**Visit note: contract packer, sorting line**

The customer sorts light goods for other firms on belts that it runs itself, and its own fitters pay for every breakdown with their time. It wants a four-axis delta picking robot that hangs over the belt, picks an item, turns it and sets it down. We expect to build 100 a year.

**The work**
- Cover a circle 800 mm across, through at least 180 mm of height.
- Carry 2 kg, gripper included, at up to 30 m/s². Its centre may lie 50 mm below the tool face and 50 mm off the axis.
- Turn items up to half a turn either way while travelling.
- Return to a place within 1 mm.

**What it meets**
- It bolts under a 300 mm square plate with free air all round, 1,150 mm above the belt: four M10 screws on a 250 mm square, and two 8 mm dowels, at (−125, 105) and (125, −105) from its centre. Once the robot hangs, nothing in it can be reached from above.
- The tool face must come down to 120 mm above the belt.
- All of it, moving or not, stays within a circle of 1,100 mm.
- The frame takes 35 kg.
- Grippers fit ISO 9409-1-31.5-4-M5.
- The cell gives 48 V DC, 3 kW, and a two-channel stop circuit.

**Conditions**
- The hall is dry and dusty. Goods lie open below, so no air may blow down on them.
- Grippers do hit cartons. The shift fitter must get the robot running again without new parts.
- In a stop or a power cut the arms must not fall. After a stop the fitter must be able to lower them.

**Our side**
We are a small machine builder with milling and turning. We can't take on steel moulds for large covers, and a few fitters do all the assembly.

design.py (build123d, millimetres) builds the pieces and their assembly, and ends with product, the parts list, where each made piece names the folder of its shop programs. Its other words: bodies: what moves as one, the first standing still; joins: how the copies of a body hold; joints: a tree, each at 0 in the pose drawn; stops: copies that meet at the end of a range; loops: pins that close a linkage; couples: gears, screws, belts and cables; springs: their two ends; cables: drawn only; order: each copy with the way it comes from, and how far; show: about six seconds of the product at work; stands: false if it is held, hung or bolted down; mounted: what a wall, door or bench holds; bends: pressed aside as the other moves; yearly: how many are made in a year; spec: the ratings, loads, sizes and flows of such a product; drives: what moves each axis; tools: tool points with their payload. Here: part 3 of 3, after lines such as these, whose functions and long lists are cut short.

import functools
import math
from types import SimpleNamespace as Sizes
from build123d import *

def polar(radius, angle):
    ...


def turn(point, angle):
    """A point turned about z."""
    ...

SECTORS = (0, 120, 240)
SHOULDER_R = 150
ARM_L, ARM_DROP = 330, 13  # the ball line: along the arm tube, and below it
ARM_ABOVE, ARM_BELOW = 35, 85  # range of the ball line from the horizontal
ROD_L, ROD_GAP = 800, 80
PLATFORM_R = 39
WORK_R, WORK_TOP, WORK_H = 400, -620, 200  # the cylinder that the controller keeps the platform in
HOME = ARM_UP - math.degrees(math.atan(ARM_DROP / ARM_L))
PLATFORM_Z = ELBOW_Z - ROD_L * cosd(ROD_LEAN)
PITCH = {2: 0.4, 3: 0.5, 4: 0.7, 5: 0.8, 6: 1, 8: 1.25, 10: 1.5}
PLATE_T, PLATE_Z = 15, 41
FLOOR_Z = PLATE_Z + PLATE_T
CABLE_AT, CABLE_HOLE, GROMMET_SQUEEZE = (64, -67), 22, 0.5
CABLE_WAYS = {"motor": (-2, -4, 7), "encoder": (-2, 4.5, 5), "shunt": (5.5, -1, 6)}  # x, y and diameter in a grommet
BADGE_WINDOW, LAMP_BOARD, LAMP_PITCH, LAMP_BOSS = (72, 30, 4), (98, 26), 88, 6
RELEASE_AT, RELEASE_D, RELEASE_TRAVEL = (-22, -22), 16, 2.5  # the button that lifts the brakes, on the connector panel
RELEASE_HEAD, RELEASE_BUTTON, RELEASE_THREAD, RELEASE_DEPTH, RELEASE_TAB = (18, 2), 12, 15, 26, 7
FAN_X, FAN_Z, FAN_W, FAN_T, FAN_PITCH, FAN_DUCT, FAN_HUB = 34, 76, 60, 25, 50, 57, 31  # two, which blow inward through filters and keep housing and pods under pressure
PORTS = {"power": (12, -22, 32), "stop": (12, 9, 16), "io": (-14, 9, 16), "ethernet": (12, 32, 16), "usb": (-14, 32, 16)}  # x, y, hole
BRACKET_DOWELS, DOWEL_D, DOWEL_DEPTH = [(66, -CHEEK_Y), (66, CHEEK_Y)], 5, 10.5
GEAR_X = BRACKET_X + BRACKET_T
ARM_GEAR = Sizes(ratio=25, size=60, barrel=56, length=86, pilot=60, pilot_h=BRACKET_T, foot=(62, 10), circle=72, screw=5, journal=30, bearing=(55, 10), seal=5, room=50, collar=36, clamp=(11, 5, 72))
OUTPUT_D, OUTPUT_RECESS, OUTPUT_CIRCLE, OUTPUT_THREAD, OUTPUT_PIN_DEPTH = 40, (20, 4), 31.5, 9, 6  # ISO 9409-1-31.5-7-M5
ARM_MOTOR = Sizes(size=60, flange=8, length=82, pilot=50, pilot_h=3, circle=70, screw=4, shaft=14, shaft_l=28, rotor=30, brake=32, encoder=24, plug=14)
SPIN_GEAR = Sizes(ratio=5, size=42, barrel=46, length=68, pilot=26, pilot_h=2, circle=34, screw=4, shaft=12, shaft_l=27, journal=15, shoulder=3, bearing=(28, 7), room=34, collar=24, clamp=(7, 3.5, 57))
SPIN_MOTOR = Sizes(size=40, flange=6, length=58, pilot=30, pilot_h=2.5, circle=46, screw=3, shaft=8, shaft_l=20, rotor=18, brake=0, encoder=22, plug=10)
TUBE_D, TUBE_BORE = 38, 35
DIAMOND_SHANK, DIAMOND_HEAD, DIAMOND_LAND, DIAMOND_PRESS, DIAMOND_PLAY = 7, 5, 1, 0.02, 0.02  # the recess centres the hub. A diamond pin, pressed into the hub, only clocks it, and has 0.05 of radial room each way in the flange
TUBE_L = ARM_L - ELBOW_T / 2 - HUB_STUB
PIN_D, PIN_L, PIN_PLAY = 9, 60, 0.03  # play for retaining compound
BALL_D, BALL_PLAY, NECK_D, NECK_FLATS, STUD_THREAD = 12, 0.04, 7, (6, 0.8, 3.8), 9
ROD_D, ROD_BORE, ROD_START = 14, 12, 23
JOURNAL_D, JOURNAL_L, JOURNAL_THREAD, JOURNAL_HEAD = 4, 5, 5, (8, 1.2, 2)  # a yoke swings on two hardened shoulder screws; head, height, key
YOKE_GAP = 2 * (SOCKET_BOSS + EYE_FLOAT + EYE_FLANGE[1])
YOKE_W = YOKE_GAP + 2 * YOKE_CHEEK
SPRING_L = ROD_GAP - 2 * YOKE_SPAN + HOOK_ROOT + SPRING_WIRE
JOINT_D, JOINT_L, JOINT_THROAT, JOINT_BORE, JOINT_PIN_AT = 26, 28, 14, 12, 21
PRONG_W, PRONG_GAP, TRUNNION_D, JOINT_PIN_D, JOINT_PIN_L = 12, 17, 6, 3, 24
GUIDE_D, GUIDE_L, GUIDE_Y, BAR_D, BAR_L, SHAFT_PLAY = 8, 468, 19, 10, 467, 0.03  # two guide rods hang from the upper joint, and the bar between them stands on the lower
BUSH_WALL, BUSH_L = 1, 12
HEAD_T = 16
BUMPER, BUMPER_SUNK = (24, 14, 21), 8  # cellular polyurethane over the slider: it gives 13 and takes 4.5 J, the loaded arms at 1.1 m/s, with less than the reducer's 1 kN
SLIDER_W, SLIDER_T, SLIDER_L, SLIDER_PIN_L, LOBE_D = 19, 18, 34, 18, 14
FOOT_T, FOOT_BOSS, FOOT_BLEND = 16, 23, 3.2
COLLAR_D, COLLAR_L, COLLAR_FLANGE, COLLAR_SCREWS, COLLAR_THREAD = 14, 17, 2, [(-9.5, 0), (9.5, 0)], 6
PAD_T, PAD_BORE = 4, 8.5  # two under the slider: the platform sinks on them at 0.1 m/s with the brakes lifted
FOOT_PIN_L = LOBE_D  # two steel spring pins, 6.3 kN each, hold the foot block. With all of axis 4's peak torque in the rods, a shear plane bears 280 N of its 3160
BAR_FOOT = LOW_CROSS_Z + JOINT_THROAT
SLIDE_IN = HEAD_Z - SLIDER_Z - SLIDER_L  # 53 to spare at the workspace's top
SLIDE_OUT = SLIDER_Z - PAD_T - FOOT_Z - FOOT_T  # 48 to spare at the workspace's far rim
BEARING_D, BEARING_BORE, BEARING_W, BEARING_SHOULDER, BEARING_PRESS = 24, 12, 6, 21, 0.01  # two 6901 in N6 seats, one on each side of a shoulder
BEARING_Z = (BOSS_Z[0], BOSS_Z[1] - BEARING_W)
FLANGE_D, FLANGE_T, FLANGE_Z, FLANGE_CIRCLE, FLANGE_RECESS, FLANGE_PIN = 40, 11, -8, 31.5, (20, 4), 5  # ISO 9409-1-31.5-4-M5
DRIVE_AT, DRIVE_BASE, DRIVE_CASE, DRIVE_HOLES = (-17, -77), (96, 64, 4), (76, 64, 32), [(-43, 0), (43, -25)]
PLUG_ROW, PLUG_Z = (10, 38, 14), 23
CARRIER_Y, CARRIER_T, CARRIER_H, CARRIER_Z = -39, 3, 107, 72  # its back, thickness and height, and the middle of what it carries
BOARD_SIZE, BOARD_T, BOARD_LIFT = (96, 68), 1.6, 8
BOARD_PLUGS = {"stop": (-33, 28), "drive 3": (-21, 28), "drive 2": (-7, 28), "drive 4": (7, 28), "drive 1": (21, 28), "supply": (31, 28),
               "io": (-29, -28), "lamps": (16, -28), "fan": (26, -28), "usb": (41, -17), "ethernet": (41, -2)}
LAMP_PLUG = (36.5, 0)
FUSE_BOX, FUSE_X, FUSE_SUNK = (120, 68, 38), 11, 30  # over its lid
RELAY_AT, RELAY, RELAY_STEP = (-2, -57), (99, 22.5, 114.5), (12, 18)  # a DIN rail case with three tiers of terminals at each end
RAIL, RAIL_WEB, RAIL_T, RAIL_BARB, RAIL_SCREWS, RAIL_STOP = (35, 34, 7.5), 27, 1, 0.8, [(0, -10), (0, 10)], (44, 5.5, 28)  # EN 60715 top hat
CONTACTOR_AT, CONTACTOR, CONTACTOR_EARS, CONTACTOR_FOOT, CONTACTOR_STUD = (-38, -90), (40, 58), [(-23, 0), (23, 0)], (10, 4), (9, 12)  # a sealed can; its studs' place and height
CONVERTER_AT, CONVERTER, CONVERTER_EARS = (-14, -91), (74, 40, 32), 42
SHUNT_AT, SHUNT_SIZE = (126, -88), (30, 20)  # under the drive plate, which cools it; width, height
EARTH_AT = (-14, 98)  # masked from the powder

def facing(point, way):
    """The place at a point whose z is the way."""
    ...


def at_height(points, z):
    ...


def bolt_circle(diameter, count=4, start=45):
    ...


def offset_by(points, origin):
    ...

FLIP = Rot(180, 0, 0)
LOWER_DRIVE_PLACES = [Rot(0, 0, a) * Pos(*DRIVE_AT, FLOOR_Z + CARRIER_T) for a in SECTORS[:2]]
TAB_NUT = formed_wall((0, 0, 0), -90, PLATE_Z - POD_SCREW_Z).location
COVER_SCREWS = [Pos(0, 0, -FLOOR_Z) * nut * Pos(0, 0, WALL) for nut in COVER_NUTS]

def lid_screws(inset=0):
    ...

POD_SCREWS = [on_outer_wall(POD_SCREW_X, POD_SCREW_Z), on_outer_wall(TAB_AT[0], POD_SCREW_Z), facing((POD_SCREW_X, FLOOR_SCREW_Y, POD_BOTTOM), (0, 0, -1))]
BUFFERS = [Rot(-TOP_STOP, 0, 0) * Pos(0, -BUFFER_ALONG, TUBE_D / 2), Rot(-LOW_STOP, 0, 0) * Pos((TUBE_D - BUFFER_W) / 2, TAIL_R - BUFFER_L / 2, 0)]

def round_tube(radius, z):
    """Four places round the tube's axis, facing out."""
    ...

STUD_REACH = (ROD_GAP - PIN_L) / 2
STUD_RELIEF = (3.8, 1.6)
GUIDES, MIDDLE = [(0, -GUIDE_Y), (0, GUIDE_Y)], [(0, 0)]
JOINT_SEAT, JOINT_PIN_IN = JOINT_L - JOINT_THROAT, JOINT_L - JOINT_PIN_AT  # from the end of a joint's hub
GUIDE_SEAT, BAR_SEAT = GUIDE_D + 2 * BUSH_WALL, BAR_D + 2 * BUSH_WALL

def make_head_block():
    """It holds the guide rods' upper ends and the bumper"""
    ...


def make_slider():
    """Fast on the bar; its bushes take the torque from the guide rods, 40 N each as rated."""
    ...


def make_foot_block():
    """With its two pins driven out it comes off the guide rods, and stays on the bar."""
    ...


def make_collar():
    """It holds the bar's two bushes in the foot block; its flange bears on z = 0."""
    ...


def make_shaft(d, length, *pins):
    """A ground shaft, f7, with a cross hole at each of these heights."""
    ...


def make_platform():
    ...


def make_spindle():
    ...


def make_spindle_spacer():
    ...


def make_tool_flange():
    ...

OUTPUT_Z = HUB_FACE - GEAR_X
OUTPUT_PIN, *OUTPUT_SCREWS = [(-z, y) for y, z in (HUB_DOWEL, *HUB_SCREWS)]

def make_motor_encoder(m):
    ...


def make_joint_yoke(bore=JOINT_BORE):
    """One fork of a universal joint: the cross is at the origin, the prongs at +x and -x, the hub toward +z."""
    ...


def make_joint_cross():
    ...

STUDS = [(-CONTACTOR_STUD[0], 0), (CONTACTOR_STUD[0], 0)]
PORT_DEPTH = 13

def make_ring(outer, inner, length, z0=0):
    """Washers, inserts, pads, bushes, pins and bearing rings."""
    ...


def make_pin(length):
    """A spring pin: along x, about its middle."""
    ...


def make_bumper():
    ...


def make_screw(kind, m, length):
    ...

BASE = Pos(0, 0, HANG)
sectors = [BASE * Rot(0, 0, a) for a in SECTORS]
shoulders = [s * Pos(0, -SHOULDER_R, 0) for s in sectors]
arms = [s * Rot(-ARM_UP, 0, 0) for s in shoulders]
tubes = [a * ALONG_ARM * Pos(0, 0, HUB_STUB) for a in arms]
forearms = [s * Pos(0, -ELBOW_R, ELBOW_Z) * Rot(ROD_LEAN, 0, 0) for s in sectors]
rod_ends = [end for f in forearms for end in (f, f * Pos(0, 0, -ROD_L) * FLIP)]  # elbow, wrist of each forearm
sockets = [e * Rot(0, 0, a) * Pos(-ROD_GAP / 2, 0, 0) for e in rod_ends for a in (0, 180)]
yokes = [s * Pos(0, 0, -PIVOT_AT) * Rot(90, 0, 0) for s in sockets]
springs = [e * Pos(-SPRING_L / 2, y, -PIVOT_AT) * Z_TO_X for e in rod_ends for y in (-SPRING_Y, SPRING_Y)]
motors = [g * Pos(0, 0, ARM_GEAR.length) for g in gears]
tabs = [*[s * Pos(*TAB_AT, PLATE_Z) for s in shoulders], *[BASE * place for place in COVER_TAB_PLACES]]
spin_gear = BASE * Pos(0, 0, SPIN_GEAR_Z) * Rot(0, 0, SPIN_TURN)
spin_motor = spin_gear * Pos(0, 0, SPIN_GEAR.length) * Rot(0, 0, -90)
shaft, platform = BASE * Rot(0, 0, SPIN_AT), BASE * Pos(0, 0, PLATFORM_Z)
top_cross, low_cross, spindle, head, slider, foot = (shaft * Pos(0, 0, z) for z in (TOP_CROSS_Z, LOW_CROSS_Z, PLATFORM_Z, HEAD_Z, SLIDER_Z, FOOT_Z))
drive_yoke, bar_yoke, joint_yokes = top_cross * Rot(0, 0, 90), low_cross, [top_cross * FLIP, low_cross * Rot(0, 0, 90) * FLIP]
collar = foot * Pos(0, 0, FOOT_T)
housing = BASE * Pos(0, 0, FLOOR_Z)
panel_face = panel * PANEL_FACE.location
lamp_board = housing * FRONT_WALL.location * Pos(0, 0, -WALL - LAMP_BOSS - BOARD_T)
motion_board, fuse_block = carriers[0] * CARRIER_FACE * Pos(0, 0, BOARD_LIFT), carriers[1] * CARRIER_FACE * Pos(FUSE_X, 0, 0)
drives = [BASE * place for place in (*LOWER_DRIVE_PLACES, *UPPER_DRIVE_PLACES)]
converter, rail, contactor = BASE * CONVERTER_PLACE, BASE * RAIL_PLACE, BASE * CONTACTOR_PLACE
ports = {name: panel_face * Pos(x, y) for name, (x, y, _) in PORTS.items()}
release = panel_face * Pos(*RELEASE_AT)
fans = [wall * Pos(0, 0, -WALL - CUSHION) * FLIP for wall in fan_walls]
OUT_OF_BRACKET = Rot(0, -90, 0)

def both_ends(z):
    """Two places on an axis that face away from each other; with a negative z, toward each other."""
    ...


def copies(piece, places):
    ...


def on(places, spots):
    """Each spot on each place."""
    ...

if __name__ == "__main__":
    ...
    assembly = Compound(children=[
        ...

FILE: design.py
        spin_motor * Pos(0, 0, SPIN_MOTOR.length) * make_motor_encoder(SPIN_MOTOR),  # Rotary motor encoder-1
        *copies(make_screw("ISO4762", 3, 12), on([spin_motor], at_height(bolt_circle(SPIN_MOTOR.circle), SPIN_MOTOR.flange))),  # Rotary motor screw
        spin_gear * facing(SPIN_GEAR.clamp, (0, 1, 0)) * make_screw("ISO4762", 3, 10),  # Rotary coupling screw-1
        drive_yoke * make_joint_yoke(),  # Drive yoke-1
        *copies(make_joint_cross(), [top_cross, low_cross]),  # Joint cross
        *copies(make_joint_yoke(), joint_yokes),  # Joint yoke

        bar_yoke * make_joint_yoke(BAR_D),  # Bar yoke-1
        *copies(make_pin(JOINT_PIN_L), on([drive_yoke, joint_yokes[0], bar_yoke, joint_yokes[1]], [(0, 0, JOINT_PIN_AT)])),  # Joint pin
        head * make_head_block(),  # Head block-1
        *copies(make_shaft(GUIDE_D, GUIDE_L, FOOT_T / 2, GUIDE_L - HEAD_T / 2), on([foot], GUIDES)),  # Guide rod
        foot * make_foot_block(),  # Foot block-1
        *copies(make_pin(FOOT_PIN_L), on([foot], at_height(GUIDES, FOOT_T / 2))),  # Foot pin
        collar * make_collar(),  # Collar-1
        *copies(make_screw("ISO4762", 2, 6), on([collar], at_height(COLLAR_SCREWS, COLLAR_FLANGE))),  # Collar screw
        *copies(make_ring(BAR_SEAT, BAR_D, BUSH_L), on([collar], [(0, 0, -FOOT_T), (0, 0, COLLAR_L - BUSH_L)])),  # Guide bush
        shaft * Pos(0, 0, BAR_FOOT) * make_shaft(BAR_D, BAR_L, JOINT_SEAT - JOINT_PIN_IN, BAR_L - SLIDER_T / 2),  # Shaft bar-1
        slider * make_slider(),  # Slider-1
        *copies(make_ring(GUIDE_SEAT, GUIDE_D, BUSH_L), on([slider], [*GUIDES, *at_height(GUIDES, SLIDER_L - BUSH_L)])),  # Slider bush
        slider * Pos(0, 0, SLIDER_L - SLIDER_T / 2) * make_pin(SLIDER_PIN_L),  # Slider pin-1
        *copies(make_pin(SLIDER_PIN_L), on([head], at_height(GUIDES, HEAD_T / 2))),  # Head pin
        *copies(make_ring(LOBE_D, PAD_BORE, PAD_T, -PAD_T), on([slider], GUIDES)),  # Stop pad
        head * Pos(0, 0, BUMPER_SUNK) * make_bumper(),  # Bumper-1
        platform * make_platform(),  # Platform-1
        *copies(make_ring(BEARING_D, 16.5, BEARING_W), on([platform], [(0, 0, z) for z in BEARING_Z])),  # Bearing outer ring
        *copies(make_ring(15.8, BEARING_BORE, BEARING_W), on([platform], [(0, 0, z) for z in BEARING_Z])),  # Bearing inner ring
        spindle * make_spindle(),  # Spindle-1
        spindle * Pos(0, 0, BEARING_Z[0] + BEARING_W) * make_spindle_spacer(),  # Spindle spacer-1
        spindle * Pos(0, 0, FLANGE_Z - FLANGE_T) * make_tool_flange(),  # Tool flange-1
        spindle * Pos(0, 0, FLANGE_Z - FLANGE_T + FLANGE_RECESS[1]) * FLIP * make_screw("ISO10642", 5, 16),  # Flange screw-1
    ])


# Helpers for the product's description
def spot(place, point=(0, 0, 0)):
    return [round(v, 4) for v in (place * Pos(*point)).position]


def way(place, direction=(0, 0, 1)):
    return [round(v, 6) for v in (Location((0, 0, 0), place.orientation) * Pos(*direction)).position]


def nth(name, k, each=1):
    """The copies of a piece that belong to the k-th sector, socket or end."""
    return [f"{name}-{k * each + j + 1}" for j in range(each)]


def every(name, count):
    return nth(name, 0, count)


def ones(*names):
    return [f"{name}-1" for name in names]


X, Y, UP, DOWN = (1, 0, 0), (0, 1, 0), (0, 0, 1), (0, 0, -1)
BACK_X, FRONT = (-1, 0, 0), (0, -1, 0)
THREE, SIDES, ENDS = range(3), ("left", "right"), ("elbow", "wrist")


def made(folder, material, finish, **more):
    return {"folder": folder, "material": material, "finish": finish, **more}


def bought(name, material, finish, grams, **more):
    return {"bought": name, "material": material, "finish": finish, "grams": grams, **more}


def standard(name):
    return {"bought": name, "finish": "stainless steel"}


def thread(male, d, start, end, pitch=None):
    return {"male": male, "d": d, "pitch": pitch or PITCH[d], "from": list(start), "to": list(end)}


def reducer_threads(g, m):
    return [*[thread(False, g.screw, (x, y, 0), (x, y, 10)) for x, y in bolt_circle(g.circle)], *[thread(False, m.screw, (x, y, g.length), (x, y, g.length - 3 * m.screw)) for x, y in bolt_circle(m.circle)]]


def clamp_thread(g, m):
    x, _, z = g.clamp
    return thread(False, m.screw, (x, -0.5, z), (x, -3 * m.screw, z))


def port(name, key, grams):
    d = PORTS[key][2]
    return bought(name, "brass, nickel plated", "nickel", grams, threads=[thread(True, d, (0, 0, 0), (0, 0, -9), 1.5)])


AL, STAINLESS, ACETAL, WHITE = "aluminium 6061-T6", "stainless steel 303", "acetal (POM)", "#e4e7ea plastic"
ARM_REDUCER = "planetary reducer 60 mm with output flange and crossed roller bearing, two stages, 25:1, 40 N m rated, 64 N m peak, 70 N m tilting, 5 arcmin"
ARM_SERVO = "servo motor 60 mm, 48 V 400 W, 1.27 N m, 3000 rpm, with 24 V brake and 17-bit multi-turn absolute encoder"
SPIN_REDUCER = "planetary reducer 42 mm, one stage, 5:1, 9 N m rated, 1 kN axial, output cross-drilled"
SPIN_SERVO = "servo motor 40 mm, 48 V 100 W, 0.32 N m, 3000 rpm, with 17-bit multi-turn absolute encoder"
JOINT = "universal joint 12 x 26 x 56, single, needle bearings, bored and cross-drilled"
FAN = "axial fan 60 x 60 x 25, 24 V 5 W, 60 m3/h, ribbed frame"
RELEASE = "panel push button 16 mm, momentary, flush, 3 A"
SHAFT_STEEL, BUSH_STRIP = "stainless steel X46Cr13, hardened and ground", "mild steel strip with sintered bronze and PTFE lining"

pieces = {
    "Drive plate": made("drive_plate", AL, "#414443 paint"),
    "Top plate": made("top_plate", AL, "#8d918f paint"),
    "Post": made("post", AL, "aluminium"),
    "Housing": made("housing", "ABS V0", WHITE),
    "Rear cover": made("rear_cover", "ABS V0", WHITE),
    "Badge": made("badge", "acrylic", "#55595a plastic"),
    "Lamp board": made("lamp_board", "FR4", "white plastic"),
    "Motion board": made("motion_board", "FR4", "green plastic"),
    "Connector panel": made("connector_panel", "aluminium 5052-H32", "aluminium"),
    "Carrier": made("carrier", "aluminium 5052-H32", "aluminium"),
    "Reducer bracket": made("reducer_bracket", AL, "aluminium"),
    "Buffer block": made("buffer_block", AL, "aluminium"),
    "Cover tab": made("cover_tab", "mild steel S235", "zinc steel"),
    "Pod": made("pod", "ABS V0", WHITE),
    "Pod lid": made("pod_lid", "aluminium 5052-H32", "#e4e7ea paint"),
    "Hub": made("hub", AL, "aluminium"),
    "Elbow": made("elbow", AL, "aluminium"),
    "Cross pin": made("cross_pin", STAINLESS, "stainless steel", threads=[thread(False, 5, (0, 0, s * PIN_L / 2), (0, 0, s * (PIN_L / 2 - STUD_THREAD - 2))) for s in (-1, 1)]),
    "Ball stud": made("ball_stud", "stainless steel 420", "stainless steel", threads=[thread(True, 5, (0, 0, -STUD_REACH - STUD_RELIEF[1]), (0, 0, -STUD_REACH - STUD_THREAD))]),
    "Socket": made("socket", "PA6-GF30", WHITE),
    "Cup": made("cup", ACETAL, "white plastic"),
    "Yoke": made("yoke", AL, "aluminium"),
    "Yoke pin": made("yoke_pin", STAINLESS, "stainless steel"),
    "Pivot pin": made("pivot_pin", STAINLESS, "stainless steel"),
    "Spring": made("spring", "stainless steel 304", "stainless steel"),
    "Rotary adaptor": made("rotary_adaptor", AL, "aluminium"),
    "Head block": made("head_block", AL, "aluminium"),
    "Slider": made("slider", AL, "aluminium"),
    "Foot block": made("foot_block", AL, "aluminium"),
    "Collar": made("collar", STAINLESS, "stainless steel"),
    "Platform": made("platform", AL, "aluminium"),
    "Spindle": made("spindle", STAINLESS, "stainless steel"),
    "Spindle spacer": made("spindle_spacer", STAINLESS, "stainless steel"),
    "Tool flange": made("tool_flange", AL, "aluminium"),
    "Arm tube": bought(f"carbon fibre tube {TUBE_D} x {TUBE_BORE}, cut to {TUBE_L:g}, cross-drilled and countersunk in line", "carbon fibre", "#17191b plastic", 76),
    "Rod": bought(f"carbon fibre tube {ROD_D} x {ROD_BORE}, cut to {ROD_L - 2 * ROD_START} and cross-drilled", "carbon fibre", "#17191b plastic", 48),
    "Guide rod": bought(f"precision shaft {GUIDE_D} f7, stainless, cut to {GUIDE_L} and cross-drilled", SHAFT_STEEL, "stainless steel", 180),
    "Shaft bar": bought(f"precision shaft {BAR_D} f7, stainless, cut to {BAR_L} and cross-drilled", SHAFT_STEEL, "stainless steel", 280),
    "Slider bush": bought("wrapped composite bush 8 x 10 x 12", BUSH_STRIP, "steel", 2.5),
    "Guide bush": bought("wrapped composite bush 10 x 12 x 12", BUSH_STRIP, "steel", 3.1),
    "Stop pad": bought("polyurethane washer 8.5 x 14 x 4, 90 Shore A", "TPU", "grey rubber", 0.5),
    "Bumper": bought("cellular polyurethane bumper 24 x 14 x 21, 550 kg/m3", "foam", "grey rubber", 3.4),
    "Eye bush": bought("flanged plain bush 4 x 5.5 x 4, flange 9.5, plastic", "filled pa6 with solid lubricant", "white plastic", 0.12),
    "Pivot screw": bought("low head shoulder screw 4 x 5, M3, hardened and ground", "stainless steel 420", "stainless steel", 1.1, threads=[thread(True, 3, (0, 0, 0), (0, 0, -JOURNAL_THREAD))]),
    "Arm reducer housing": bought(ARM_REDUCER, "steel", "blackened steel", 640, threads=reducer_threads(ARM_GEAR, ARM_MOTOR)),
    "Arm reducer bearing": bought(ARM_REDUCER, "bearing steel", "steel", 120),
    "Arm reducer seal": bought(ARM_REDUCER, "rubber NBR", "black rubber", 8),
    "Arm reducer output": bought(ARM_REDUCER, "steel", "steel", 330, threads=[thread(False, 5, (x, y, OUTPUT_Z), (x, y, OUTPUT_Z + OUTPUT_THREAD)) for x, y in OUTPUT_SCREWS]),
    "Arm reducer input": bought(ARM_REDUCER, "steel", "steel", 260, threads=[clamp_thread(ARM_GEAR, ARM_MOTOR)]),
    "Arm motor stator": bought(ARM_SERVO, "aluminium, steel and copper", "black paint", 850),
    "Arm motor rotor": bought(ARM_SERVO, "steel and magnets", "steel", 380),
    "Arm motor brake": bought(ARM_SERVO, "steel and copper", "dark grey paint", 400),
    "Arm motor encoder": bought(ARM_SERVO, "plastic", "black plastic", 80),
    "Rotary reducer housing": bought(SPIN_REDUCER, "steel", "blackened steel", 215, threads=reducer_threads(SPIN_GEAR, SPIN_MOTOR)),
    "Rotary reducer bearing": bought(SPIN_REDUCER, "bearing steel", "steel", 15),
    "Rotary reducer seal": bought(SPIN_REDUCER, "rubber NBR", "black rubber", 2),
    "Rotary reducer output": bought(SPIN_REDUCER, "steel", "steel", 90),
    "Rotary reducer input": bought(SPIN_REDUCER, "steel", "steel", 90, threads=[clamp_thread(SPIN_GEAR, SPIN_MOTOR)]),
    "Rotary motor stator": bought(SPIN_SERVO, "aluminium, steel and copper", "black paint", 320),
    "Rotary motor rotor": bought(SPIN_SERVO, "steel and magnets", "steel", 100),
    "Rotary motor encoder": bought(SPIN_SERVO, "plastic", "black plastic", 40),
    "Drive yoke": bought(JOINT, "steel", "steel", 52),
    "Joint yoke": bought(JOINT, "steel", "steel", 52),
    "Bar yoke": bought(JOINT, "steel", "steel", 55),
    "Joint cross": bought(JOINT, "steel", "steel", 19),
    "Servo drive": bought("DC servo drive 48 V, 12 A rated, 35 A peak, CANopen, absolute encoder input, two-channel safe torque off, quick stop input, dynamic brake, and a brake output on its own supply",
                          "aluminium and plastic", "dark grey paint", 260),
    "Converter": bought("DC-DC converter 48 V to 24 V, 5 A, potted", "aluminium and plastic", "aluminium", 180),
    "Safety relay": bought("safety relay for DIN rail, 22.5 x 99 x 114.5, two channels, force-guided contacts of 6 A, two at once and two delayed, monitored reset, 24 V", "plastic", "yellow plastic", 190),
    "Rail": bought("DIN rail EN 60715 35 x 7.5, cut to 34", "steel", "zinc steel", 12),
    "Rail stop": bought("end clamp for DIN rail 35", "plastic", "grey plastic", 6),
    "Contactor": bought("sealed DC contactor 100 A, coil 24 V, with mirror contact", "plastic", "black plastic", 190,
                        threads=[thread(True, 5, (x, y, CONTACTOR[1]), (x, y, CONTACTOR[1] + CONTACTOR_STUD[1])) for x, y in STUDS]),
    "Precharge resistor": bought("precharge resistor 220 ohm 10 W, with ring lugs", "ceramic", "white plastic", 12),
    "Fuse block": bought("fuse block 58 V 100 A with return bar: a MIDI fuse of 40 A, five blade fuses of 15 A and one of 5 A", "plastic", "grey plastic", 220),
    "Shunt regulator": bought("shunt regulator for a 48 V bus, clamps at 54 V, 1.5 ohm, 1900 W in pulses and 50 W on a heat sink", "aluminium", "aluminium", 100),
    "Brake release body": bought(RELEASE, "stainless steel 304", "stainless steel", 13.7, threads=[thread(True, RELEASE_D, (0, 0, 0), (0, 0, -RELEASE_THREAD), 1)]),
    "Brake release button": bought(RELEASE, "stainless steel 304", "stainless steel", 2.3),
    "Brake release nut": bought("panel nut M16 x 1", "brass, nickel plated", "nickel", 2.4, threads=[thread(False, RELEASE_D, (0, 0, 0), (0, 0, 3), 1)]),
    "Buffer": bought("polyurethane buffer pad 28 x 12 x 8, 90 Shore A", "TPU", "black rubber", 3.3),
    "Grommet": bought("slit multi-cable grommet for a hole of 22 x 15, with strain relief for cables of 7, 6 and 5", "rubber NBR", "black rubber", 6),
    "Power socket": port("circular power connector M32, 2 poles and earth, panel, 60 V, 80 A", "power", 75),
    "Stop socket": port("circular connector M12 B, 5 pins, panel, 60 V, 4 A, for the two stop channels and their reset", "stop", 16),
    "IO socket": port("circular connector M12 A, 8 pins, panel, 30 V, 2 A", "io", 16),
    "Ethernet socket": port("circular connector M12 D, 4 pins, panel, Ethernet", "ethernet", 16),
    "USB socket": port("USB-C panel socket, M16, with lead", "usb", 14),
    "Power socket nut": bought("panel nut M32 x 1.5", "brass, nickel plated", "nickel", 8, threads=[thread(False, PORTS["power"][2], (0, 0, 0), (0, 0, 3), 1.5)]),
    "Socket nut": bought("panel nut M16 x 1.5", "brass, nickel plated", "nickel", 2, threads=[thread(False, 16, (0, 0, 0), (0, 0, 3), 1.5)]),
    "Fan frame": bought(FAN, "pbt, glass-filled", "black plastic", 42),
    "Fan rotor": bought(FAN, "pbt, glass-filled", "dark grey plastic", 23),
    "Fan gasket": bought("anti-vibration gasket for a 60 mm fan, 1 thick", "silicone", "black rubber", 1.2),
    "Filter guard": bought("filter guard for a 60 mm fan", "ABS", "black plastic", 7),
    "Filter mat": bought("filter mat G3, 60 x 60 x 5", "foam", "grey rubber", 0.6),
    "Filter lid": bought("snap-on filter lid for a 60 mm fan", "ABS", "black plastic", 6),
    "Housing insert": {"bought": "INSERT M3x3"},
    "Earth tag": bought("ring terminal M4, 2.5 mm2", "copper", "tin", 0.3),
    "Board standoff": bought("brass pillar M3, 8 long, stud and socket", "brass", "brass", 2, threads=[thread(True, 3, (0, 0, 0), (0, 0, -6)), thread(False, 3, (0, 0, BOARD_LIFT), (0, 0, 1.5))]),
    "Joint pin": bought("spring pin ISO 8752 3 x 24", "spring steel", "steel", 1),
    **{name: bought(f"spring pin ISO 8752 3 x {SLIDER_PIN_L}", "spring steel", "steel", 0.8) for name in ("Head pin", "Slider pin")},
    "Foot pin": bought(f"spring pin ISO 8752 3 x {FOOT_PIN_L}", "spring steel", "steel", 0.6),
    "Hub dowel": bought(f"diamond-head dowel pin {DOWEL_D} x {DIAMOND_SHANK + DIAMOND_HEAD}, hardened and ground, shank p6, head f7", "stainless steel 420", "stainless steel", 1.6),
    "Bearing outer ring": {"bought": "BEARING 6901"},
    "Bearing inner ring": {"bought": "BEARING 6901"},
    "Bonding boss": bought("bonding fastener, tapped boss M3 x 6 on a head of 14", "stainless steel", "stainless steel", 2, threads=[thread(False, 3, (0, 0, LAMP_BOSS), (0, 0, 1))]),
    # Every screw and ball stud has a locking patch (DIN 267-28) or a nylon-insert nut; the patch isn't drawn
    "Yoke screw": bought("ultra-low head socket screw M4 x 6, head 8 x 1", "stainless steel", "stainless steel", 0.9, threads=[thread(True, 4, (0, 0, 0), (0, 0, -6))]),
    **{name: {"bought": size, "finish": "blackened steel"} for name, size in {  # class 12.9
        "Reducer screw": "ISO4762 M5x16", "Motor screw": "ISO4762 M4x16", "Output screw": "ISO4762 M5x25", "Block screw": "ISO4762 M6x50",
        "Arm coupling screw": "ISO4762 M4x16", "Rotary coupling screw": "ISO4762 M3x10"}.items()},
    **{name: standard(size) for name, size in {
        "Tab nut": "CLINCH M4", "Lid nut": "CLINCH M4", "Panel screw": "ISO7380 M4x10", "Panel nut": "CLINCH M4", "Bracket dowel": "ISO2338 5x20", "Fan nut": "ISO10511 M3",
        "Post foot screw": "ISO7380 M10x30", "Post head screw": "ISO10642 M10x30", "Bracket screw": "ISO10642 M6x25", "Stud nut": "ISO4032 M5",
        "Housing screw": "ISO7380 M3x20", "Drive screw": "ISO4762 M4x16", "Upper drive screw": "ISO4762 M4x10", "Earth screw": "ISO4762 M4x10", "Unit screw": "ISO4762 M4x10",
        "Module screw": "ISO4762 M3x8", "Rail screw": "ISO7380 M4x10", "Adaptor screw": "ISO4762 M5x16", "Rotary motor screw": "ISO4762 M3x12",
        "Board screw": "ISO7380 M3x6", "Fan screw": "ISO7380 M3x35", "Tab screw": "ISO7380 M4x10",
        "Pod screw": "ISO7045 M4x8", "Cover screw": "ISO7045 M4x8", "Hub screw": "ISO10642 M3x6", "Elbow screw": "ISO10642 M3x12",
        "Rotary reducer screw": "ISO7380 M4x12", "Flange screw": "ISO10642 M5x16", "Collar screw": "ISO4762 M2x6"}.items()},
}

bodies, joins, joints, loops, couples, drive_list, spring_list = {"base": ["Drive plate-1"]}, [], [], [], [], [], []
bodies["platform"] = ["Platform-1"] + every("Bearing outer ring", 2)


def join(how, first, second):
    joins.extend([a, b, how] for a in first for b in second)


def hinge(name, base, moves, place, axis, **more):
    joints.append({"name": name, "type": "hinge", "on": base, "moves": moves, "at": spot(place), "axis": way(place, axis), **more})


def pinned(first, second, place, axis, half):
    """A pin that runs in both cheeks of a fork."""
    loops.extend({"between": [first, second], "at": spot(place, [s * half * v for v in axis]), "axis": way(place, axis)} for s in (-1, 1))


def ball(name, base, moves, place):
    joints.append({"name": name, "type": "ball", "on": base, "moves": moves, "at": spot(place), "axis": way(place, X), "range": [-35, 35]})


for i in THREE:
    arm, shoulder = f"arm {i + 1}", f"shoulder {i + 1}"
    bodies[arm] = [c for name, each in (("Arm reducer output", 1), ("Hub", 1), ("Hub dowel", 1), ("Output screw", 7),
                                        ("Arm tube", 1), ("Elbow", 1), ("Hub screw", 4), ("Elbow screw", 4)) for c in nth(name, i, each)] + nth("Cross pin", 2 * i) + nth("Ball stud", 2 * i, 2)
    bodies[f"rotor {i + 1}"] = nth("Arm motor rotor", i) + nth("Arm reducer input", i) + nth("Arm coupling screw", i)
    bodies["platform"] += nth("Cross pin", 2 * i + 1) + nth("Ball stud", 2 * i + 1, 2)
    # The range is one arm's own, with the buffers just past it. As on every delta with a central shaft, all three together reach the telescope's ends first, 3 degrees above home
    # and 47 below the horizontal, and one arm rises to its end only with the other two lowered. The bumper and two pads cushion those ends; stalled on the pads, the arms pull with about 600 N of the rotary reducer's 1 kN.
    hinge(shoulder, "base", arm, shoulders[i], X, range=[round(HOME - ARM_ABOVE, 1), round(HOME + ARM_BELOW, 1)], after={f"shoulder {k + 1}": 30 for k in THREE if k != i})
    hinge(f"motor {i + 1}", "base", f"rotor {i + 1}", motors[i], UP)
    couples.append({"follows": f"motor {i + 1}", "drive": shoulder, "ratio": ARM_GEAR.ratio, "between": nth("Arm reducer input", i) + nth("Arm reducer output", i), "unit": True})
    drive_list.append({"joint": shoulder, "by": nth("Arm motor stator", i) + nth("Arm motor rotor", i), "rated": 30, "peak": 64, "speed": 600, "brake": True})
    join("clamp", nth("Arm reducer input", i), nth("Arm motor rotor", i))
    join("press", nth("Hub dowel", i), nth("Hub", i))
    join("glue", nth("Arm tube", i), nth("Hub", i) + nth("Elbow", i))
    join("glue", nth("Cross pin", 2 * i), nth("Elbow", i))
    join("glue", nth("Cross pin", 2 * i + 1), ["Platform-1"])
    join("press", nth("Bracket dowel", i, 2), nth("Reducer bracket", i))
    join("glue", nth("Buffer", i, 2), nth("Buffer block", i))
    join("press", nth("Lid nut", i, 4), nth("Pod lid", i))
    for side in (0, 1):
        rod, held = f"rod {i + 1} {SIDES[side]}", (4 * i + side, 4 * i + 2 + side)
        bodies[rod] = nth("Rod", 2 * i + side) + [c for s in held for c in nth("Socket", s) + nth("Cup", s) + nth("Pivot pin", s) + nth("Pivot screw", s, 2)]
        ball(f"elbow {i + 1} {SIDES[side]}", arm, rod, sockets[held[0]])
        if (i, side) == (0, 0):
            ball("wrist", rod, "platform", sockets[held[1]])
        else:  # each of the twelve is an open cup that the springs hold on its ball, and that pops off in a crash
            loops.append({"type": "ball", "between": [rod, "platform"], "at": spot(sockets[held[1]])})
        for s in held:
            join("glue", nth("Socket", s), nth("Rod", 2 * i + side) + nth("Pivot pin", s))
            join("press", nth("Eye bush", s, 2), nth("Yoke", s))
            join("press", nth("Cup", s), nth("Socket", s))  # the springs also keep it on its shoulder
    for end in (0, 1):  # only the springs join the two yokes; their length never changes, so they stand as one bar of the parallelogram
        e, bridge = 2 * i + end, f"{ENDS[end]} springs {i + 1}"
        bodies[bridge] = nth("Yoke", e, 2) + nth("Spring", e, 2) + [c for s in (2 * e, 2 * e + 1) for c in nth("Yoke pin", s) + nth("Yoke screw", s, 2) + nth("Eye bush", s, 2)]
        hinge(f"{ENDS[end]} yoke {i + 1}", f"rod {i + 1} left", bridge, yokes[2 * e], UP)
        pinned(bridge, f"rod {i + 1} right", yokes[2 * e + 1], UP, (YOKE_W + YOKE_GAP) / 4)
        spring_list += [{"copy": name, "from": [bridge, spot(place)], "to": [bridge, spot(place, (0, 0, SPRING_L))]} for name, place in zip(nth("Spring", e, 2), springs[2 * e:])]

bodies.update({
    "rotary output": ones("Rotary reducer output", "Drive yoke", "Joint pin"),
    "rotary rotor": ones("Rotary motor rotor", "Rotary reducer input", "Rotary coupling screw"),
    "top cross": ["Joint cross-1"],
    "guide rods": ones("Joint yoke", "Head block", "Foot block", "Collar", "Bumper") + ["Joint pin-2"] + [c for name in ("Guide rod", "Head pin", "Foot pin", "Collar screw", "Guide bush") for c in every(name, 2)],
    "shaft bar": ones("Shaft bar", "Slider", "Slider pin", "Bar yoke") + ["Joint pin-3"] + every("Slider bush", 4) + every("Stop pad", 2),
    "low cross": ["Joint cross-2"],
    "spindle": ones("Spindle", "Spindle spacer", "Tool flange", "Flange screw") + ["Joint yoke-2", "Joint pin-4"] + every("Bearing inner ring", 2),
    "fan rotor 1": ["Fan rotor-1"],
    "fan rotor 2": ["Fan rotor-2"],
    "release button": ["Brake release button-1"],
})
hinge("axis 4", "base", "rotary output", top_cross, UP, range=[-180, 180])
hinge("motor 4", "base", "rotary rotor", spin_motor, UP)
hinge("top cross", "rotary output", "top cross", top_cross, Y)
hinge("top fork", "top cross", "guide rods", top_cross, X)
joints.append({"name": "telescope", "type": "slide", "on": "guide rods", "moves": "shaft bar", "at": spot(collar), "axis": list(DOWN), "range": [-round(SLIDE_IN, 2), round(SLIDE_OUT, 2)]})
hinge("low cross", "shaft bar", "low cross", low_cross, X)
hinge("spindle", "platform", "spindle", platform, UP)
for k, fan in enumerate(fans):
    hinge(f"fan {k + 1}", "base", f"fan rotor {k + 1}", fan, UP)
joints.append({"name": "brake release", "type": "slide", "on": "base", "moves": "release button", "at": spot(release), "axis": way(release, DOWN), "range": [0, RELEASE_TRAVEL]})
pinned("low cross", "spindle", low_cross, Y, (JOINT_D + PRONG_GAP) / 4)
couples.append({"follows": "motor 4", "drive": "axis 4", "ratio": SPIN_GEAR.ratio, "between": ones("Rotary reducer input", "Rotary reducer output"), "unit": True})
drive_list.append({"joint": "axis 4", "by": ones("Rotary motor stator", "Rotary motor rotor"), "rated": 1.5, "peak": 4.5, "speed": 1500, "brake": False})
join("clamp", ["Rotary reducer input-1"], ["Rotary motor rotor-1"])
join("glue", ["Badge-1"], ["Housing-1"])
join("glue", every("Bonding boss", 2), ["Housing-1"])
join("press", every("Grommet", 3), ["Drive plate-1"])
join("press", ["Panel nut-1"], ["Connector panel-1"])
join("press", every("Housing insert", 2), ["Housing-1"])
join("snap", ["Safety relay-1"], ["Rail-1"])
join("clamp", every("Rail stop", 2), ["Rail-1"])
for k in range(len(tabs)):
    join("press", nth("Tab nut", k), nth("Cover tab", k))
for k in range(len(fans)):
    join("snap", nth("Filter lid", k), nth("Filter guard", k))
join("glue", every("Guide rod", 2) + ["Bumper-1"], ["Head block-1"])
join("glue", ["Shaft bar-1", *every("Stop pad", 2)], ["Slider-1"])
join("press", every("Head pin", 2), ["Head block-1"])
join("press", every("Foot pin", 2), ["Foot block-1"])
join("press", ["Slider pin-1", *every("Slider bush", 4)], ["Slider-1"])
join("press", every("Guide bush", 2), ["Collar-1"])
join("press", every("Bearing outer ring", 2), ["Platform-1"])
for pin, yoke in zip(every("Joint pin", 4), ("Drive yoke-1", "Joint yoke-1", "Bar yoke-1", "Joint yoke-2")):
    join("press", [pin], [yoke])


# Rails
#   48 V from an outside supply of 3 kW (62 A) at the 80 A socket. All four axes at full speed take 28 A at their rated torque and 56 A at their peak.
#     Single cores of 6 mm2 lead through the 40 A slow fuse and the contactor, and back to the fuse block's bar. From there a 15 A slow fuse and 2 x 1.5 mm2 feed each servo drive
#     (8 A rated, 17 A peak) and the shunt regulator, which burns the 1700 W of a full stop. A 5 A fuse ahead of the contactor feeds the converter.
#   24 V, 5 A, from the converter: the safety relay, and through it the two safe-torque-off channels, the contactor's coil and the brakes (3 x 0.3 A);
#     the motion board (3 A fuse), and through a 1 A fuse each the drives' logic (4 x 0.15 A) and the fans (2 x 0.2 A) with the lamps.
#   5 V and 3.3 V, 0.5 A, made on the motion board: the controller, its CAN transceiver and its Ethernet chip.
#   24 V, 1.5 A, from the cell at the IO socket, with its own return and fuse: two inputs and two short-proof tool outputs. Only optocouplers join this rail to the others.
# Loads
#   Arm motors 1 to 3 (10 A rated, 21 A at the peak torque) and their brakes: servo drives 1 to 3, by the 7 mm motor cable; encoders by the 5 mm cable.
#   Rotary motor (3 A rated, 9 A peak) and its encoder: servo drive 4, by a 6 mm and a 5 mm cable.
#   The encoders are absolute over many turns, without a battery. Each drive reports its position to the board by the grey CAN cable, also in a stop, so no axis seeks a home.
#   Fans and lamp board: switched outputs of the motion board. Their leads unplug when a shell is drawn off.
#   The cell's stop button and guard switch: two channels from the stop socket to the safety relay, which stops the robot by the yellow 4 mm cable to each drive. At once, one contact has
#     the drives brake on a ramp and one tells the board. After 0.2 s, one opens the first safe-torque-off channel and the contactor, and one the second channel and the brakes' supply.
#     The relay resets only when the contactor's mirror contact has closed.
#   Brake release: while it is held, it feeds the three brakes from the converter, past the relay, by a core of its own in the yellow cables and a diode at each drive.
#     A drive without torque shorts its motor, so the platform then sinks at about 0.1 m/s.
#   Earth: from the power socket to its own screw in the drive plate.
def cable(d, finish, *corners):
    """A cable on the base along straight runs, each corner rounded to a little over three diameters."""
    points = [Vector(*p) for p in corners]
    runs = [(b - a).normalized() for a, b in zip(points, points[1:])]
    through = [(points[0], runs[0])]
    for p, before, after in zip(points[1:], runs, runs[1:]):
        back = BEND * d * math.tan(math.radians(before.get_angle(after) / 2))
        through += [(p - before * back, before), (p + after * back, after)]
    through.append((points[-1], runs[-1]))
    return {"d": d, "finish": finish, "through": [["base", spot(BASE, p), [round(v, 4) for v in w]] for p, w in through]}


def terminal(place, point, direction):
    """The cable's points at a placed piece: it leaves straight for some length."""
    return lambda length: [spot(BASE.inverse() * place, Vector(point) + Vector(direction) * k) for k in (0, length)]


def from_pod(k, name):
    """From a unit in the k-th pod, up through the grommet."""
    (x, y, z), bend = POD_LEADS[name]
    grommet = offset_by([CABLE_WAYS[name][:2]], CABLE_AT)[0]
    return lambda length: [turn(p, SECTORS[k]) for p in ((x, y, z), (bend, y, z), (*grommet, z), (*grommet, FLOOR_Z + length))]


def at_drive(k, name):
    return terminal(drives[k], (DRIVE_BASE[0] / 2, DRIVE_PLUGS[name], PLUG_Z), X)


def at_board(name, x=0, y=0):
    return terminal(motion_board, (*offset_by([(x, y)], BOARD_PLUGS[name])[0], BOARD_T), UP)


def at_fuses(end, y, z):
    return terminal(fuse_block, (end * FUSE_BOX[0] / 2, y, z), (end, 0, 0))


def at_relay(end, tier, side):
    step, rise = RELAY_STEP
    return terminal(rail, (end * (RELAY[0] / 2 - tier * step), side * RELAY[1] / 4, RAIL[2] + RELAY[2] - (3.5 - tier) * rise), (end, 0, 0))


def at_converter(end, x):
    return terminal(converter, (x, end * CONVERTER[0] / 2, CONVERTER[2] / 2), (0, end, 0))


def at_stud(k):
    return terminal(contactor, (*STUDS[k], CONTACTOR[1] + CONTACTOR_STUD[1]), UP)


def at_port(name, x=0, y=0):
    return terminal(ports[name], (x, y, -PORT_DEPTH), DOWN)


def at_fan(k, side):
    return terminal(fans[k], (side, 0.6 - FAN_W / 2, FAN_T), UP)


def at_lamps(side):
    return terminal(lamp_board, (LAMP_PLUG[0] + side, LAMP_PLUG[1], 0), DOWN)


BEND, DRIVE_PLUGS = 3.1, {"stop": -1, "motor": 6, "encoder": 14.5, "power": 22, "bus": 29}  # along a drive's row of plugs
MOTOR_TAIL, MOTOR_SIDE = GEAR_X + ARM_GEAR.length + ARM_MOTOR.length, ARM_MOTOR.size / 2 - SHOULDER_R
POD_LEADS = {"motor": ((MOTOR_TAIL - 1.7 * ARM_MOTOR.plug, MOTOR_SIDE + 7, 0), 140),  # where each begins, and the x of its first bend
             "encoder": ((MOTOR_TAIL + ARM_MOTOR.brake + (ARM_MOTOR.encoder - ARM_MOTOR.plug) / 2, MOTOR_SIDE + 18.5, 0), 160),
             "shunt": ((SHUNT_AT[0] - SHUNT_SIZE[0] / 2 + 2, SHUNT_AT[1] + 12, PLATE_Z - SHUNT_SIZE[1] - 2), 102)}
spin_lead = terminal(spin_motor, (0, SPIN_MOTOR.size / 2 + SPIN_MOTOR.plug, SPIN_MOTOR.length - SPIN_MOTOR.plug), Y)
spin_encoder = terminal(spin_motor, (0, SPIN_MOTOR.size / 2 + 1.6 * SPIN_MOTOR.plug, SPIN_MOTOR.length + SPIN_MOTOR.encoder / 2), Y)
coil = terminal(contactor * Rot(0, 0, 150), (CONTACTOR[0] / 2, 0, CONTACTOR[1] / 2), X)
earth, release_tabs = terminal(BASE * Pos(*EARTH_AT, FLOOR_Z), (0, 4, 1), (0, 1, 1)), terminal(release, (0, 0, -RELEASE_DEPTH - RELEASE_TAB), DOWN)
ORANGE, GREEN, GREY, RED, BLACK, YELLOW, BLUE = (f"{colour} rubber" for colour in ("orange", "green", "grey", "red", "black", "yellow", "blue"))

RUNS = [  # diameter, colour, the first end and its straight length, the corners, and the other end with its length
    # 48 V
    (5, RED, at_port("power", 4.5), 14, [], at_fuses(1, -10, 26), 8),
    (5, BLACK, at_port("power", -4.5), 11, [(0, 105, 118)], at_fuses(1, -20, 26), 8),
    (3, YELLOW, at_port("power", 0, -8), 12, [], earth, 4),
    (5, RED, at_fuses(1, 4, 26), 13, [], at_stud(0), 22),
    (5, RED, at_fuses(1, 12, 16), 15, [], at_stud(1), 20),
    (6, RED, at_fuses(-1, -10, 12), 35, [], at_drive(0, "power"), 9),
    (6, RED, at_fuses(1, -26, 9), 43, [(16, 90, 49)], at_drive(1, "power"), 12),
    (6, RED, at_fuses(1, 26, 9), 29, [(-45, 40, 186)], at_drive(2, "power"), 35),
    (6, RED, at_fuses(-1, 0, 24), 32, [(72, -42, 180)], at_drive(3, "power"), 6),
    (6, RED, from_pod(2, "shunt"), 15, [(-37, -92, 107)], at_fuses(-1, -26, 9), 35),
    # 24 V
    (4, RED, at_fuses(1, 26, 26), 10, [], at_converter(-1, 0), 12),
    (4, RED, at_converter(1, -8), 10, [(-65, -66, 163)], at_board("supply"), 23),
    (4, RED, at_converter(1, 8), 22, [(-67, 1, 167)], at_relay(1, 3, -1), 5),
    # Motors and encoders
    (7, ORANGE, from_pod(2, "motor"), 12, [], at_drive(2, "motor"), 23),
    (5, GREEN, from_pod(2, "encoder"), 5, [], at_drive(2, "encoder"), 18),
    (6, ORANGE, spin_lead, 6, [(54, -28, 167)], at_drive(3, "motor"), 33),
    (5, GREEN, spin_encoder, 7, [(67, -39, 193)], at_drive(3, "encoder"), 10),
    # Stop circuit
    (4, YELLOW, at_port("stop"), 5, [], at_relay(-1, 2, 1), 5),
    (3, YELLOW, release_tabs, 10, [], at_relay(-1, 1, -1), 7),
    (4, RED, at_relay(-1, 0, -1), 17, [], coil, 13),
    (3, GREY, at_relay(1, 2, 1), 23, [(-70, -65, 152)], at_board("stop"), 25),
    (4, YELLOW, at_relay(1, 1, 1), 22, [(33, -35, 112)], at_drive(0, "stop"), 31),
    (4, YELLOW, at_relay(-1, 0, 1), 30, [], at_drive(1, "stop"), 13),
    (4, YELLOW, at_relay(1, 2, -1), 6, [], at_drive(2, "stop"), 36),
    (4, YELLOW, at_relay(1, 3, 1), 16, [(10, -34, 169)], at_drive(3, "stop"), 41),

    # Signals
    (4, GREY, at_board("drive 1"), 27, [(50, -53, 106)], at_drive(0, "bus"), 16),
    (4, GREY, at_board("drive 2"), 26, [(-86, -56, 121)], at_drive(1, "bus"), 21),
    (4, GREY, at_board("drive 3"), 26, [(-89, -65, 174), (-84, -40, 186)], at_drive(2, "bus"), 7),
    (4, GREY, at_board("drive 4"), 15, [(6, -81, 149), (51, -46, 177)], at_drive(3, "bus"), 8),
    (4, GREY, at_port("io"), 17, [(-81, -61, 114)], at_board("io"), 30),
    (5, BLUE, at_port("ethernet"), 28, [(60, -63, 148)], at_board("ethernet"), 36),
    (4, BLACK, at_port("usb"), 6, [(6, 66, 161), (53, -64, 125)], at_board("usb"), 30),
    # Lamps and fans
    (1.5, RED, at_board("lamps", -1), 12, [], at_lamps(-1), 5),
    (1.5, BLACK, at_board("lamps", 1), 12, [], at_lamps(1), 5),
    (1.5, RED, at_fan(0, -1), 4, [(79, -40, 168)], at_board("fan", -1, -1), 28),
    (1.5, BLACK, at_fan(0, 1), 4, [(68, -54, 170)], at_board("fan", 1, -1), 22),
    (1.5, RED, at_fan(1, -1), 6, [(102, -21, 155), (37, -64, 113)], at_board("fan", -1, 1), 14),
    (1.5, BLACK, at_fan(1, 1), 7, [(107, -17, 121), (47, -58, 104)], at_board("fan", 1, 1), 15),
]
cables = [cable(d, finish, *start(out), *corners, *end(into)[::-1]) for d, finish, start, out, corners, end, into in RUNS]
for k in range(len(LOWER_DRIVE_PLACES)):  # these drives stand beside their grommets
    cables += [cable(CABLE_WAYS[name][2], finish, *from_pod(k, name)(CARRIER_T + PLUG_Z), at_drive(k, name)(0)[0]) for name, finish in (("motor", ORANGE), ("encoder", GREEN))]


def put(names, direction=None, travel=None, place=BASE):
    return {"put": list(names), **({"from": way(place, direction), "travel": travel} if direction else {})}


def group(name, *steps):
    return {"group": name, "steps": list(steps)}


def each_in(names, places, travel):
    """One step for each copy, along its own axis."""
    return [put([name], UP, travel, place) for name, place in zip(names, places)]


def unit(names, k):
    return [c for name in names for c in nth(name, k, 2 if name == "Rotary reducer bearing" else 1)]


def reducer(kind, k):
    return unit([f"{kind} reducer {part}" for part in ("housing", "bearing", "seal", "output", "input")], k)


def tab(k):
    return [group(f"tab {k + 1}", put(nth("Cover tab", k)), put(nth("Tab nut", k), DOWN, 5, tabs[k] * TAB_NUT)), put([f"@tab {k + 1}"], DOWN, 20), put(nth("Tab screw", k, 2), DOWN, 12)]


order = [put(["Drive plate-1"]), put(every("Grommet", 3), UP, 20), put(["Shunt regulator-1"], DOWN, 20), put(nth("Module screw", 2, 2), DOWN, 30)]
for i, s in enumerate(shoulders):
    order += [
        *tab(i),
        group(f"shoulder drive {i + 1}", put(nth("Reducer bracket", i)), put(nth("Bracket dowel", i, 2), UP, 15),
              put(reducer("Arm", i), X, 105, s), put(nth("Reducer screw", i, 4), BACK_X, 25, s),
              put(unit([f"Arm motor {part}" for part in ("stator", "rotor", "brake", "encoder")], i), X, 35, s), put(nth("Motor screw", i, 4), X, 150, s), put(nth("Arm coupling screw", i), Y, 45, s)),
        put([f"@shoulder drive {i + 1}"], DOWN, 30), put(nth("Bracket screw", i, 4), UP, 30),
        group(f"buffers {i + 1}", put(nth("Buffer block", i)), *each_in(nth("Buffer", i, 2), on(on([s], BUFFERS), [FLIP]), 10)), put([f"@buffers {i + 1}"], BACK_X, 20, s), put(nth("Block screw", i, 2), BACK_X, 55, s)]
order += [
    group("rotary drive", put(["Rotary adaptor-1"]), put(reducer("Rotary", 0), UP, 50), put(every("Rotary reducer screw", 4), DOWN, 15),
          put(ones("Rotary motor stator", "Rotary motor rotor", "Rotary motor encoder"), UP, 25), put(every("Rotary motor screw", 4), UP, 90), put(["Rotary coupling screw-1"], Y, 30, spin_gear)),
    put(["@rotary drive"], UP, 45), put(every("Adaptor screw", 3), UP, 20),
    put(every("Post", 3), UP, 10), put(every("Post foot screw", 3), DOWN, 35),
    put(["Earth tag-1"], UP, 10), put(["Earth screw-1"], UP, 15),
    put(["Rail-1"], UP, 10), put(every("Rail screw", 2), UP, 12), put(["Rail stop-2"], FRONT, 36, rail), put(["Safety relay-1"], UP, 10), put(["Rail stop-1"], FRONT, 8, rail),
    put(["Contactor-1"], UP, 10), put(nth("Unit screw", 1, 2), UP, 65), put(["Precharge resistor-1"], UP, 15), put(every("Stud nut", 2), UP, 15),
    put(every("Carrier", 2), UP, 10), put(every("Servo drive", 2), UP, 40), put(every("Drive screw", 4), UP, 40),
    put(every("Board standoff", 4), UP, 10, motion_board), put(["Motion board-1"], UP, 10, motion_board), put(every("Board screw", 6)[2:], UP, 10, motion_board),
    put(["Fuse block-1"], UP, 10, fuse_block), put(every("Module screw", 4), UP, 45, fuse_block),
    group("panel", put(["Connector panel-1"]), put(["Panel nut-1"], DOWN, 5, panel_face)),
    group("top", put(["Top plate-1"]), put(nth("Servo drive", 1, 2), DOWN, 40), put(every("Upper drive screw", 4), DOWN, 40), put(["Converter-1"], DOWN, 40), put(every("Unit screw", 2), DOWN, 40),
          *tab(3), *tab(4), put(["@panel"], DOWN, 20), put(every("Panel screw", 2), DOWN, 12),
          put(ones("Power socket", "Stop socket", "IO socket", "Ethernet socket", "USB socket"), UP, 20, panel_face), put(["Power socket nut-1", *every("Socket nut", 4)], DOWN, 15, panel_face),
          put(ones("Brake release body", "Brake release button"), UP, 40, release), put(["Brake release nut-1"], DOWN, 32, release)),
    put(["@top"], UP, 130), put(every("Post head screw", 3), UP, 35),
    group("front", put(["Housing-1"]), put(every("Housing insert", 2), DOWN, 5), put(every("Bonding boss", 2), DOWN, 8, lamp_board), put(["Badge-1"], UP, 5, lamp_board), put(["Lamp board-1"], DOWN, 10, lamp_board), put(every("Board screw", 2), DOWN, 10, lamp_board)),
    put(["@front"], FRONT, 130), put(every("Housing screw", 2), DOWN, 25),
    group("rear", put(["Rear cover-1"]),
          *[step for k, fan in enumerate(fans) for step in (put(nth("Fan gasket", k), UP, 5, fan), put(nth("Fan frame", k) + nth("Fan rotor", k), UP, 15, fan), put(nth("Filter guard", k), DOWN, 8, fan),
                                                            put(nth("Fan screw", k, 4), DOWN, 40, fan), put(nth("Fan nut", k, 4), UP, 8, fan), put(nth("Filter mat", k), DOWN, 8, fan), put(nth("Filter lid", k), DOWN, 12, fan))]),
    put(["@rear"], Y, 170), *each_in(every("Cover screw", 3), on([housing], COVER_SCREWS), 10)]
for i, arm in enumerate(arms):
    tube_screws = on([tubes[i]], round_tube(1, 0) * 2)
    order += [
        group(f"hub {i + 1}", put(nth("Hub", i)), put(nth("Hub dowel", i), X, 10, arm)),
        group(f"upper arm {i + 1}", put(nth("Elbow", i)), put(nth("Cross pin", 2 * i), X, 55, arm), *each_in(nth("Ball stud", 2 * i, 2), on(sockets[4 * i:4 * i + 2], [OUT_OF_BRACKET]), 12),
              put(nth("Arm tube", i), Y, 20, arm), put([f"@hub {i + 1}"], Y, 45, arm), *each_in(nth("Hub screw", i, 4) + nth("Elbow screw", i, 4), tube_screws, 15)),
        put([f"@upper arm {i + 1}"], BACK_X, 20, arm), put(nth("Output screw", i, 7), BACK_X, 48, arm)]
order += [
    group("platform", put(["Platform-1"]), *[put(nth("Cross pin", 2 * i + 1), X, 55, sectors[i]) for i in THREE],
          *[step for i in THREE for step in each_in(nth("Ball stud", 2 * i + 1, 2), on(sockets[4 * i + 2:4 * i + 4], [OUT_OF_BRACKET]), 12)],
          put(ones("Bearing outer ring", "Bearing inner ring"), DOWN, 10), put(["Spindle spacer-1"], UP, 20), put(["Bearing outer ring-2", "Bearing inner ring-2"], UP, 10), put(["Spindle-1"], UP, 30),
          put(["Tool flange-1"], DOWN, 10), put(["Flange screw-1"], DOWN, 20)),
    group("bar", put(["Slider-1"]), put(every("Slider bush", 2), DOWN, 15), put(nth("Slider bush", 1, 2), UP, 15), put(every("Stop pad", 2), DOWN, 5), put(["Shaft bar-1"], DOWN, 40), put(["Slider pin-1"], X, 22, shaft)),
    group("collar", put(["Collar-1"]), put(["Guide bush-1"], DOWN, 15), put(["Guide bush-2"], UP, 15)),
    group("foot", put(["Foot block-1"]), put(["@collar"], UP, 20), put(every("Collar screw", 2), UP, 25)),
    group("telescope", put(["Head block-1"]), put(["Bumper-1"], DOWN, 12), put(every("Guide rod", 2), DOWN, 22), put(every("Head pin", 2), X, 22, shaft),
          put(["@bar"], DOWN, GUIDE_L), put(["@foot"], DOWN, 70), put(every("Foot pin", 2), X, 18, shaft),
          put(["Bar yoke-1", "Joint cross-2", "Joint yoke-2"], DOWN, 20), put(["Joint pin-3"], X, 28, shaft), put(ones("Joint yoke", "Joint cross", "Drive yoke"), UP, 20), put(["Joint pin-2"], X, 28, shaft),
          put(["@platform"], DOWN, 20), put(["Joint pin-4"], Y, 28, shaft)),
    put(["@telescope"], DOWN, 20), put(["Joint pin-1"], Y, 28, shaft)]
for i, forearm in enumerate(forearms):
    for side in (0, 1):
        held, name = (4 * i + side, 4 * i + 2 + side), f"rod {i + 1} {SIDES[side]}"
        steps = [put(nth("Rod", 2 * i + side))]
        for s in held:
            steps += [put(nth("Socket", s), UP, 28, sockets[s]), put(nth("Cup", s), X, 12, sockets[s]), put(nth("Pivot pin", s), UP, 22, yokes[s]),
                      group(f"yoke {s + 1}", put(nth("Yoke", s)), *each_in(nth("Eye bush", s, 2), on([yokes[s]], both_ends(0)), 5), put(nth("Yoke pin", s), UP, 30, yokes[s]),
                            *each_in(nth("Yoke screw", s, 2), on([yokes[s]], both_ends(0)), 8)),
                      put([f"@yoke {s + 1}"], X, 16, sockets[s]), *each_in(nth("Pivot screw", s, 2), on([yokes[s]], both_ends(0)), 12)]
        order += [group(name, *steps), put([f"@{name}"], UP, 8, sockets[held[0]] * OUT_OF_BRACKET)]
    order += [put(nth("Spring", e, 2), DOWN, 12, rod_ends[e]) for e in (2 * i, 2 * i + 1)]
for i, s in enumerate(shoulders):
    order += [put(nth("Pod", i), DOWN, 100), group(f"lid {i + 1}", put(nth("Pod lid", i)), *each_in(nth("Lid nut", i, 4), on(on([s], lid_screws()), [FLIP]), 5)), put([f"@lid {i + 1}"], UP, 20),
              *each_in(nth("Pod screw", i, 7), on([s], [*POD_SCREWS, *lid_screws()]), 10)]


def reach(x, y, z, spin, seconds):
    """The shoulders' angles that bring the platform to a point below the base."""
    move, crank = {"axis 4": spin}, math.hypot(ARM_L, ARM_DROP)
    for i, a in enumerate(SECTORS):
        across, out = turn((x, y), -a)
        out = PLATFORM_R - SHOULDER_R - out
        far = math.hypot(out, z)
        corner = math.acos((crank ** 2 + far ** 2 + across ** 2 - ROD_L ** 2) / (2 * crank * far))
        move[f"shoulder {i + 1}"] = round(HOME + math.degrees(math.atan2(-z, out) - corner), 1)
    return {"move": move, "seconds": seconds}


PICK, PLACE, BELT_Z, LIFT_Z = polar(WORK_R, 150), polar(WORK_R, -30), WORK_TOP - WORK_H, WORK_TOP - WORK_H / 2

product = {
    "name": "Four-axis delta picking robot, 800 mm",
    "yearly": 100,
    "pieces": pieces,
    "bodies": bodies,
    "joins": joins,
    "joints": joints,
    "stops": [{"joint": "telescope", "at": -round(SLIDE_IN, 2), "between": ones("Slider", "Head block")}, {"joint": "telescope", "at": round(SLIDE_OUT, 2), "between": ones("Stop pad", "Foot block")}],
    "bends": [ones("Bumper", "Slider"), ones("Bumper", "Shaft bar")],
    "loops": loops,
    "couples": couples,
    "drives": drive_list,
    "springs": spring_list,
    "tools": [{"on": "Tool flange-1", "at": spot(platform, (0, 0, FLANGE_Z - FLANGE_T)), "payload_kg": 2}],
    "cables": cables,
    "order": order,
    "show": [reach(*PICK, LIFT_Z, -180, 1.2), reach(*PICK, BELT_Z, -180, 0.6), reach(0, 0, WORK_TOP, 0, 1), reach(*PLACE, LIFT_Z, 180, 0.8), reach(*PLACE, BELT_Z, 180, 0.6), reach(0, 0, PLATFORM_Z, 0, 1.2)],
    "stands": False,
    "mounted": ["Top plate-1"],
    "spec": {"grams": 26000,
             "volts": 48, "watts": 1600, "mates": [["Tool flange-1", "PCD 31.5"], ["Top plate-1", "holes 250"]],
             "loads": [{"on": "Tool flange-1", "newtons": 80, "way": list(DOWN), "at": spot(platform, (0, 0, FLANGE_Z - FLANGE_T))},  # 2 kg, lifted at 30 m/s2
                       {"joint": "shoulder 1", "newton_metres": 64}, {"joint": "axis 4", "newton_metres": 4.5}]},
}
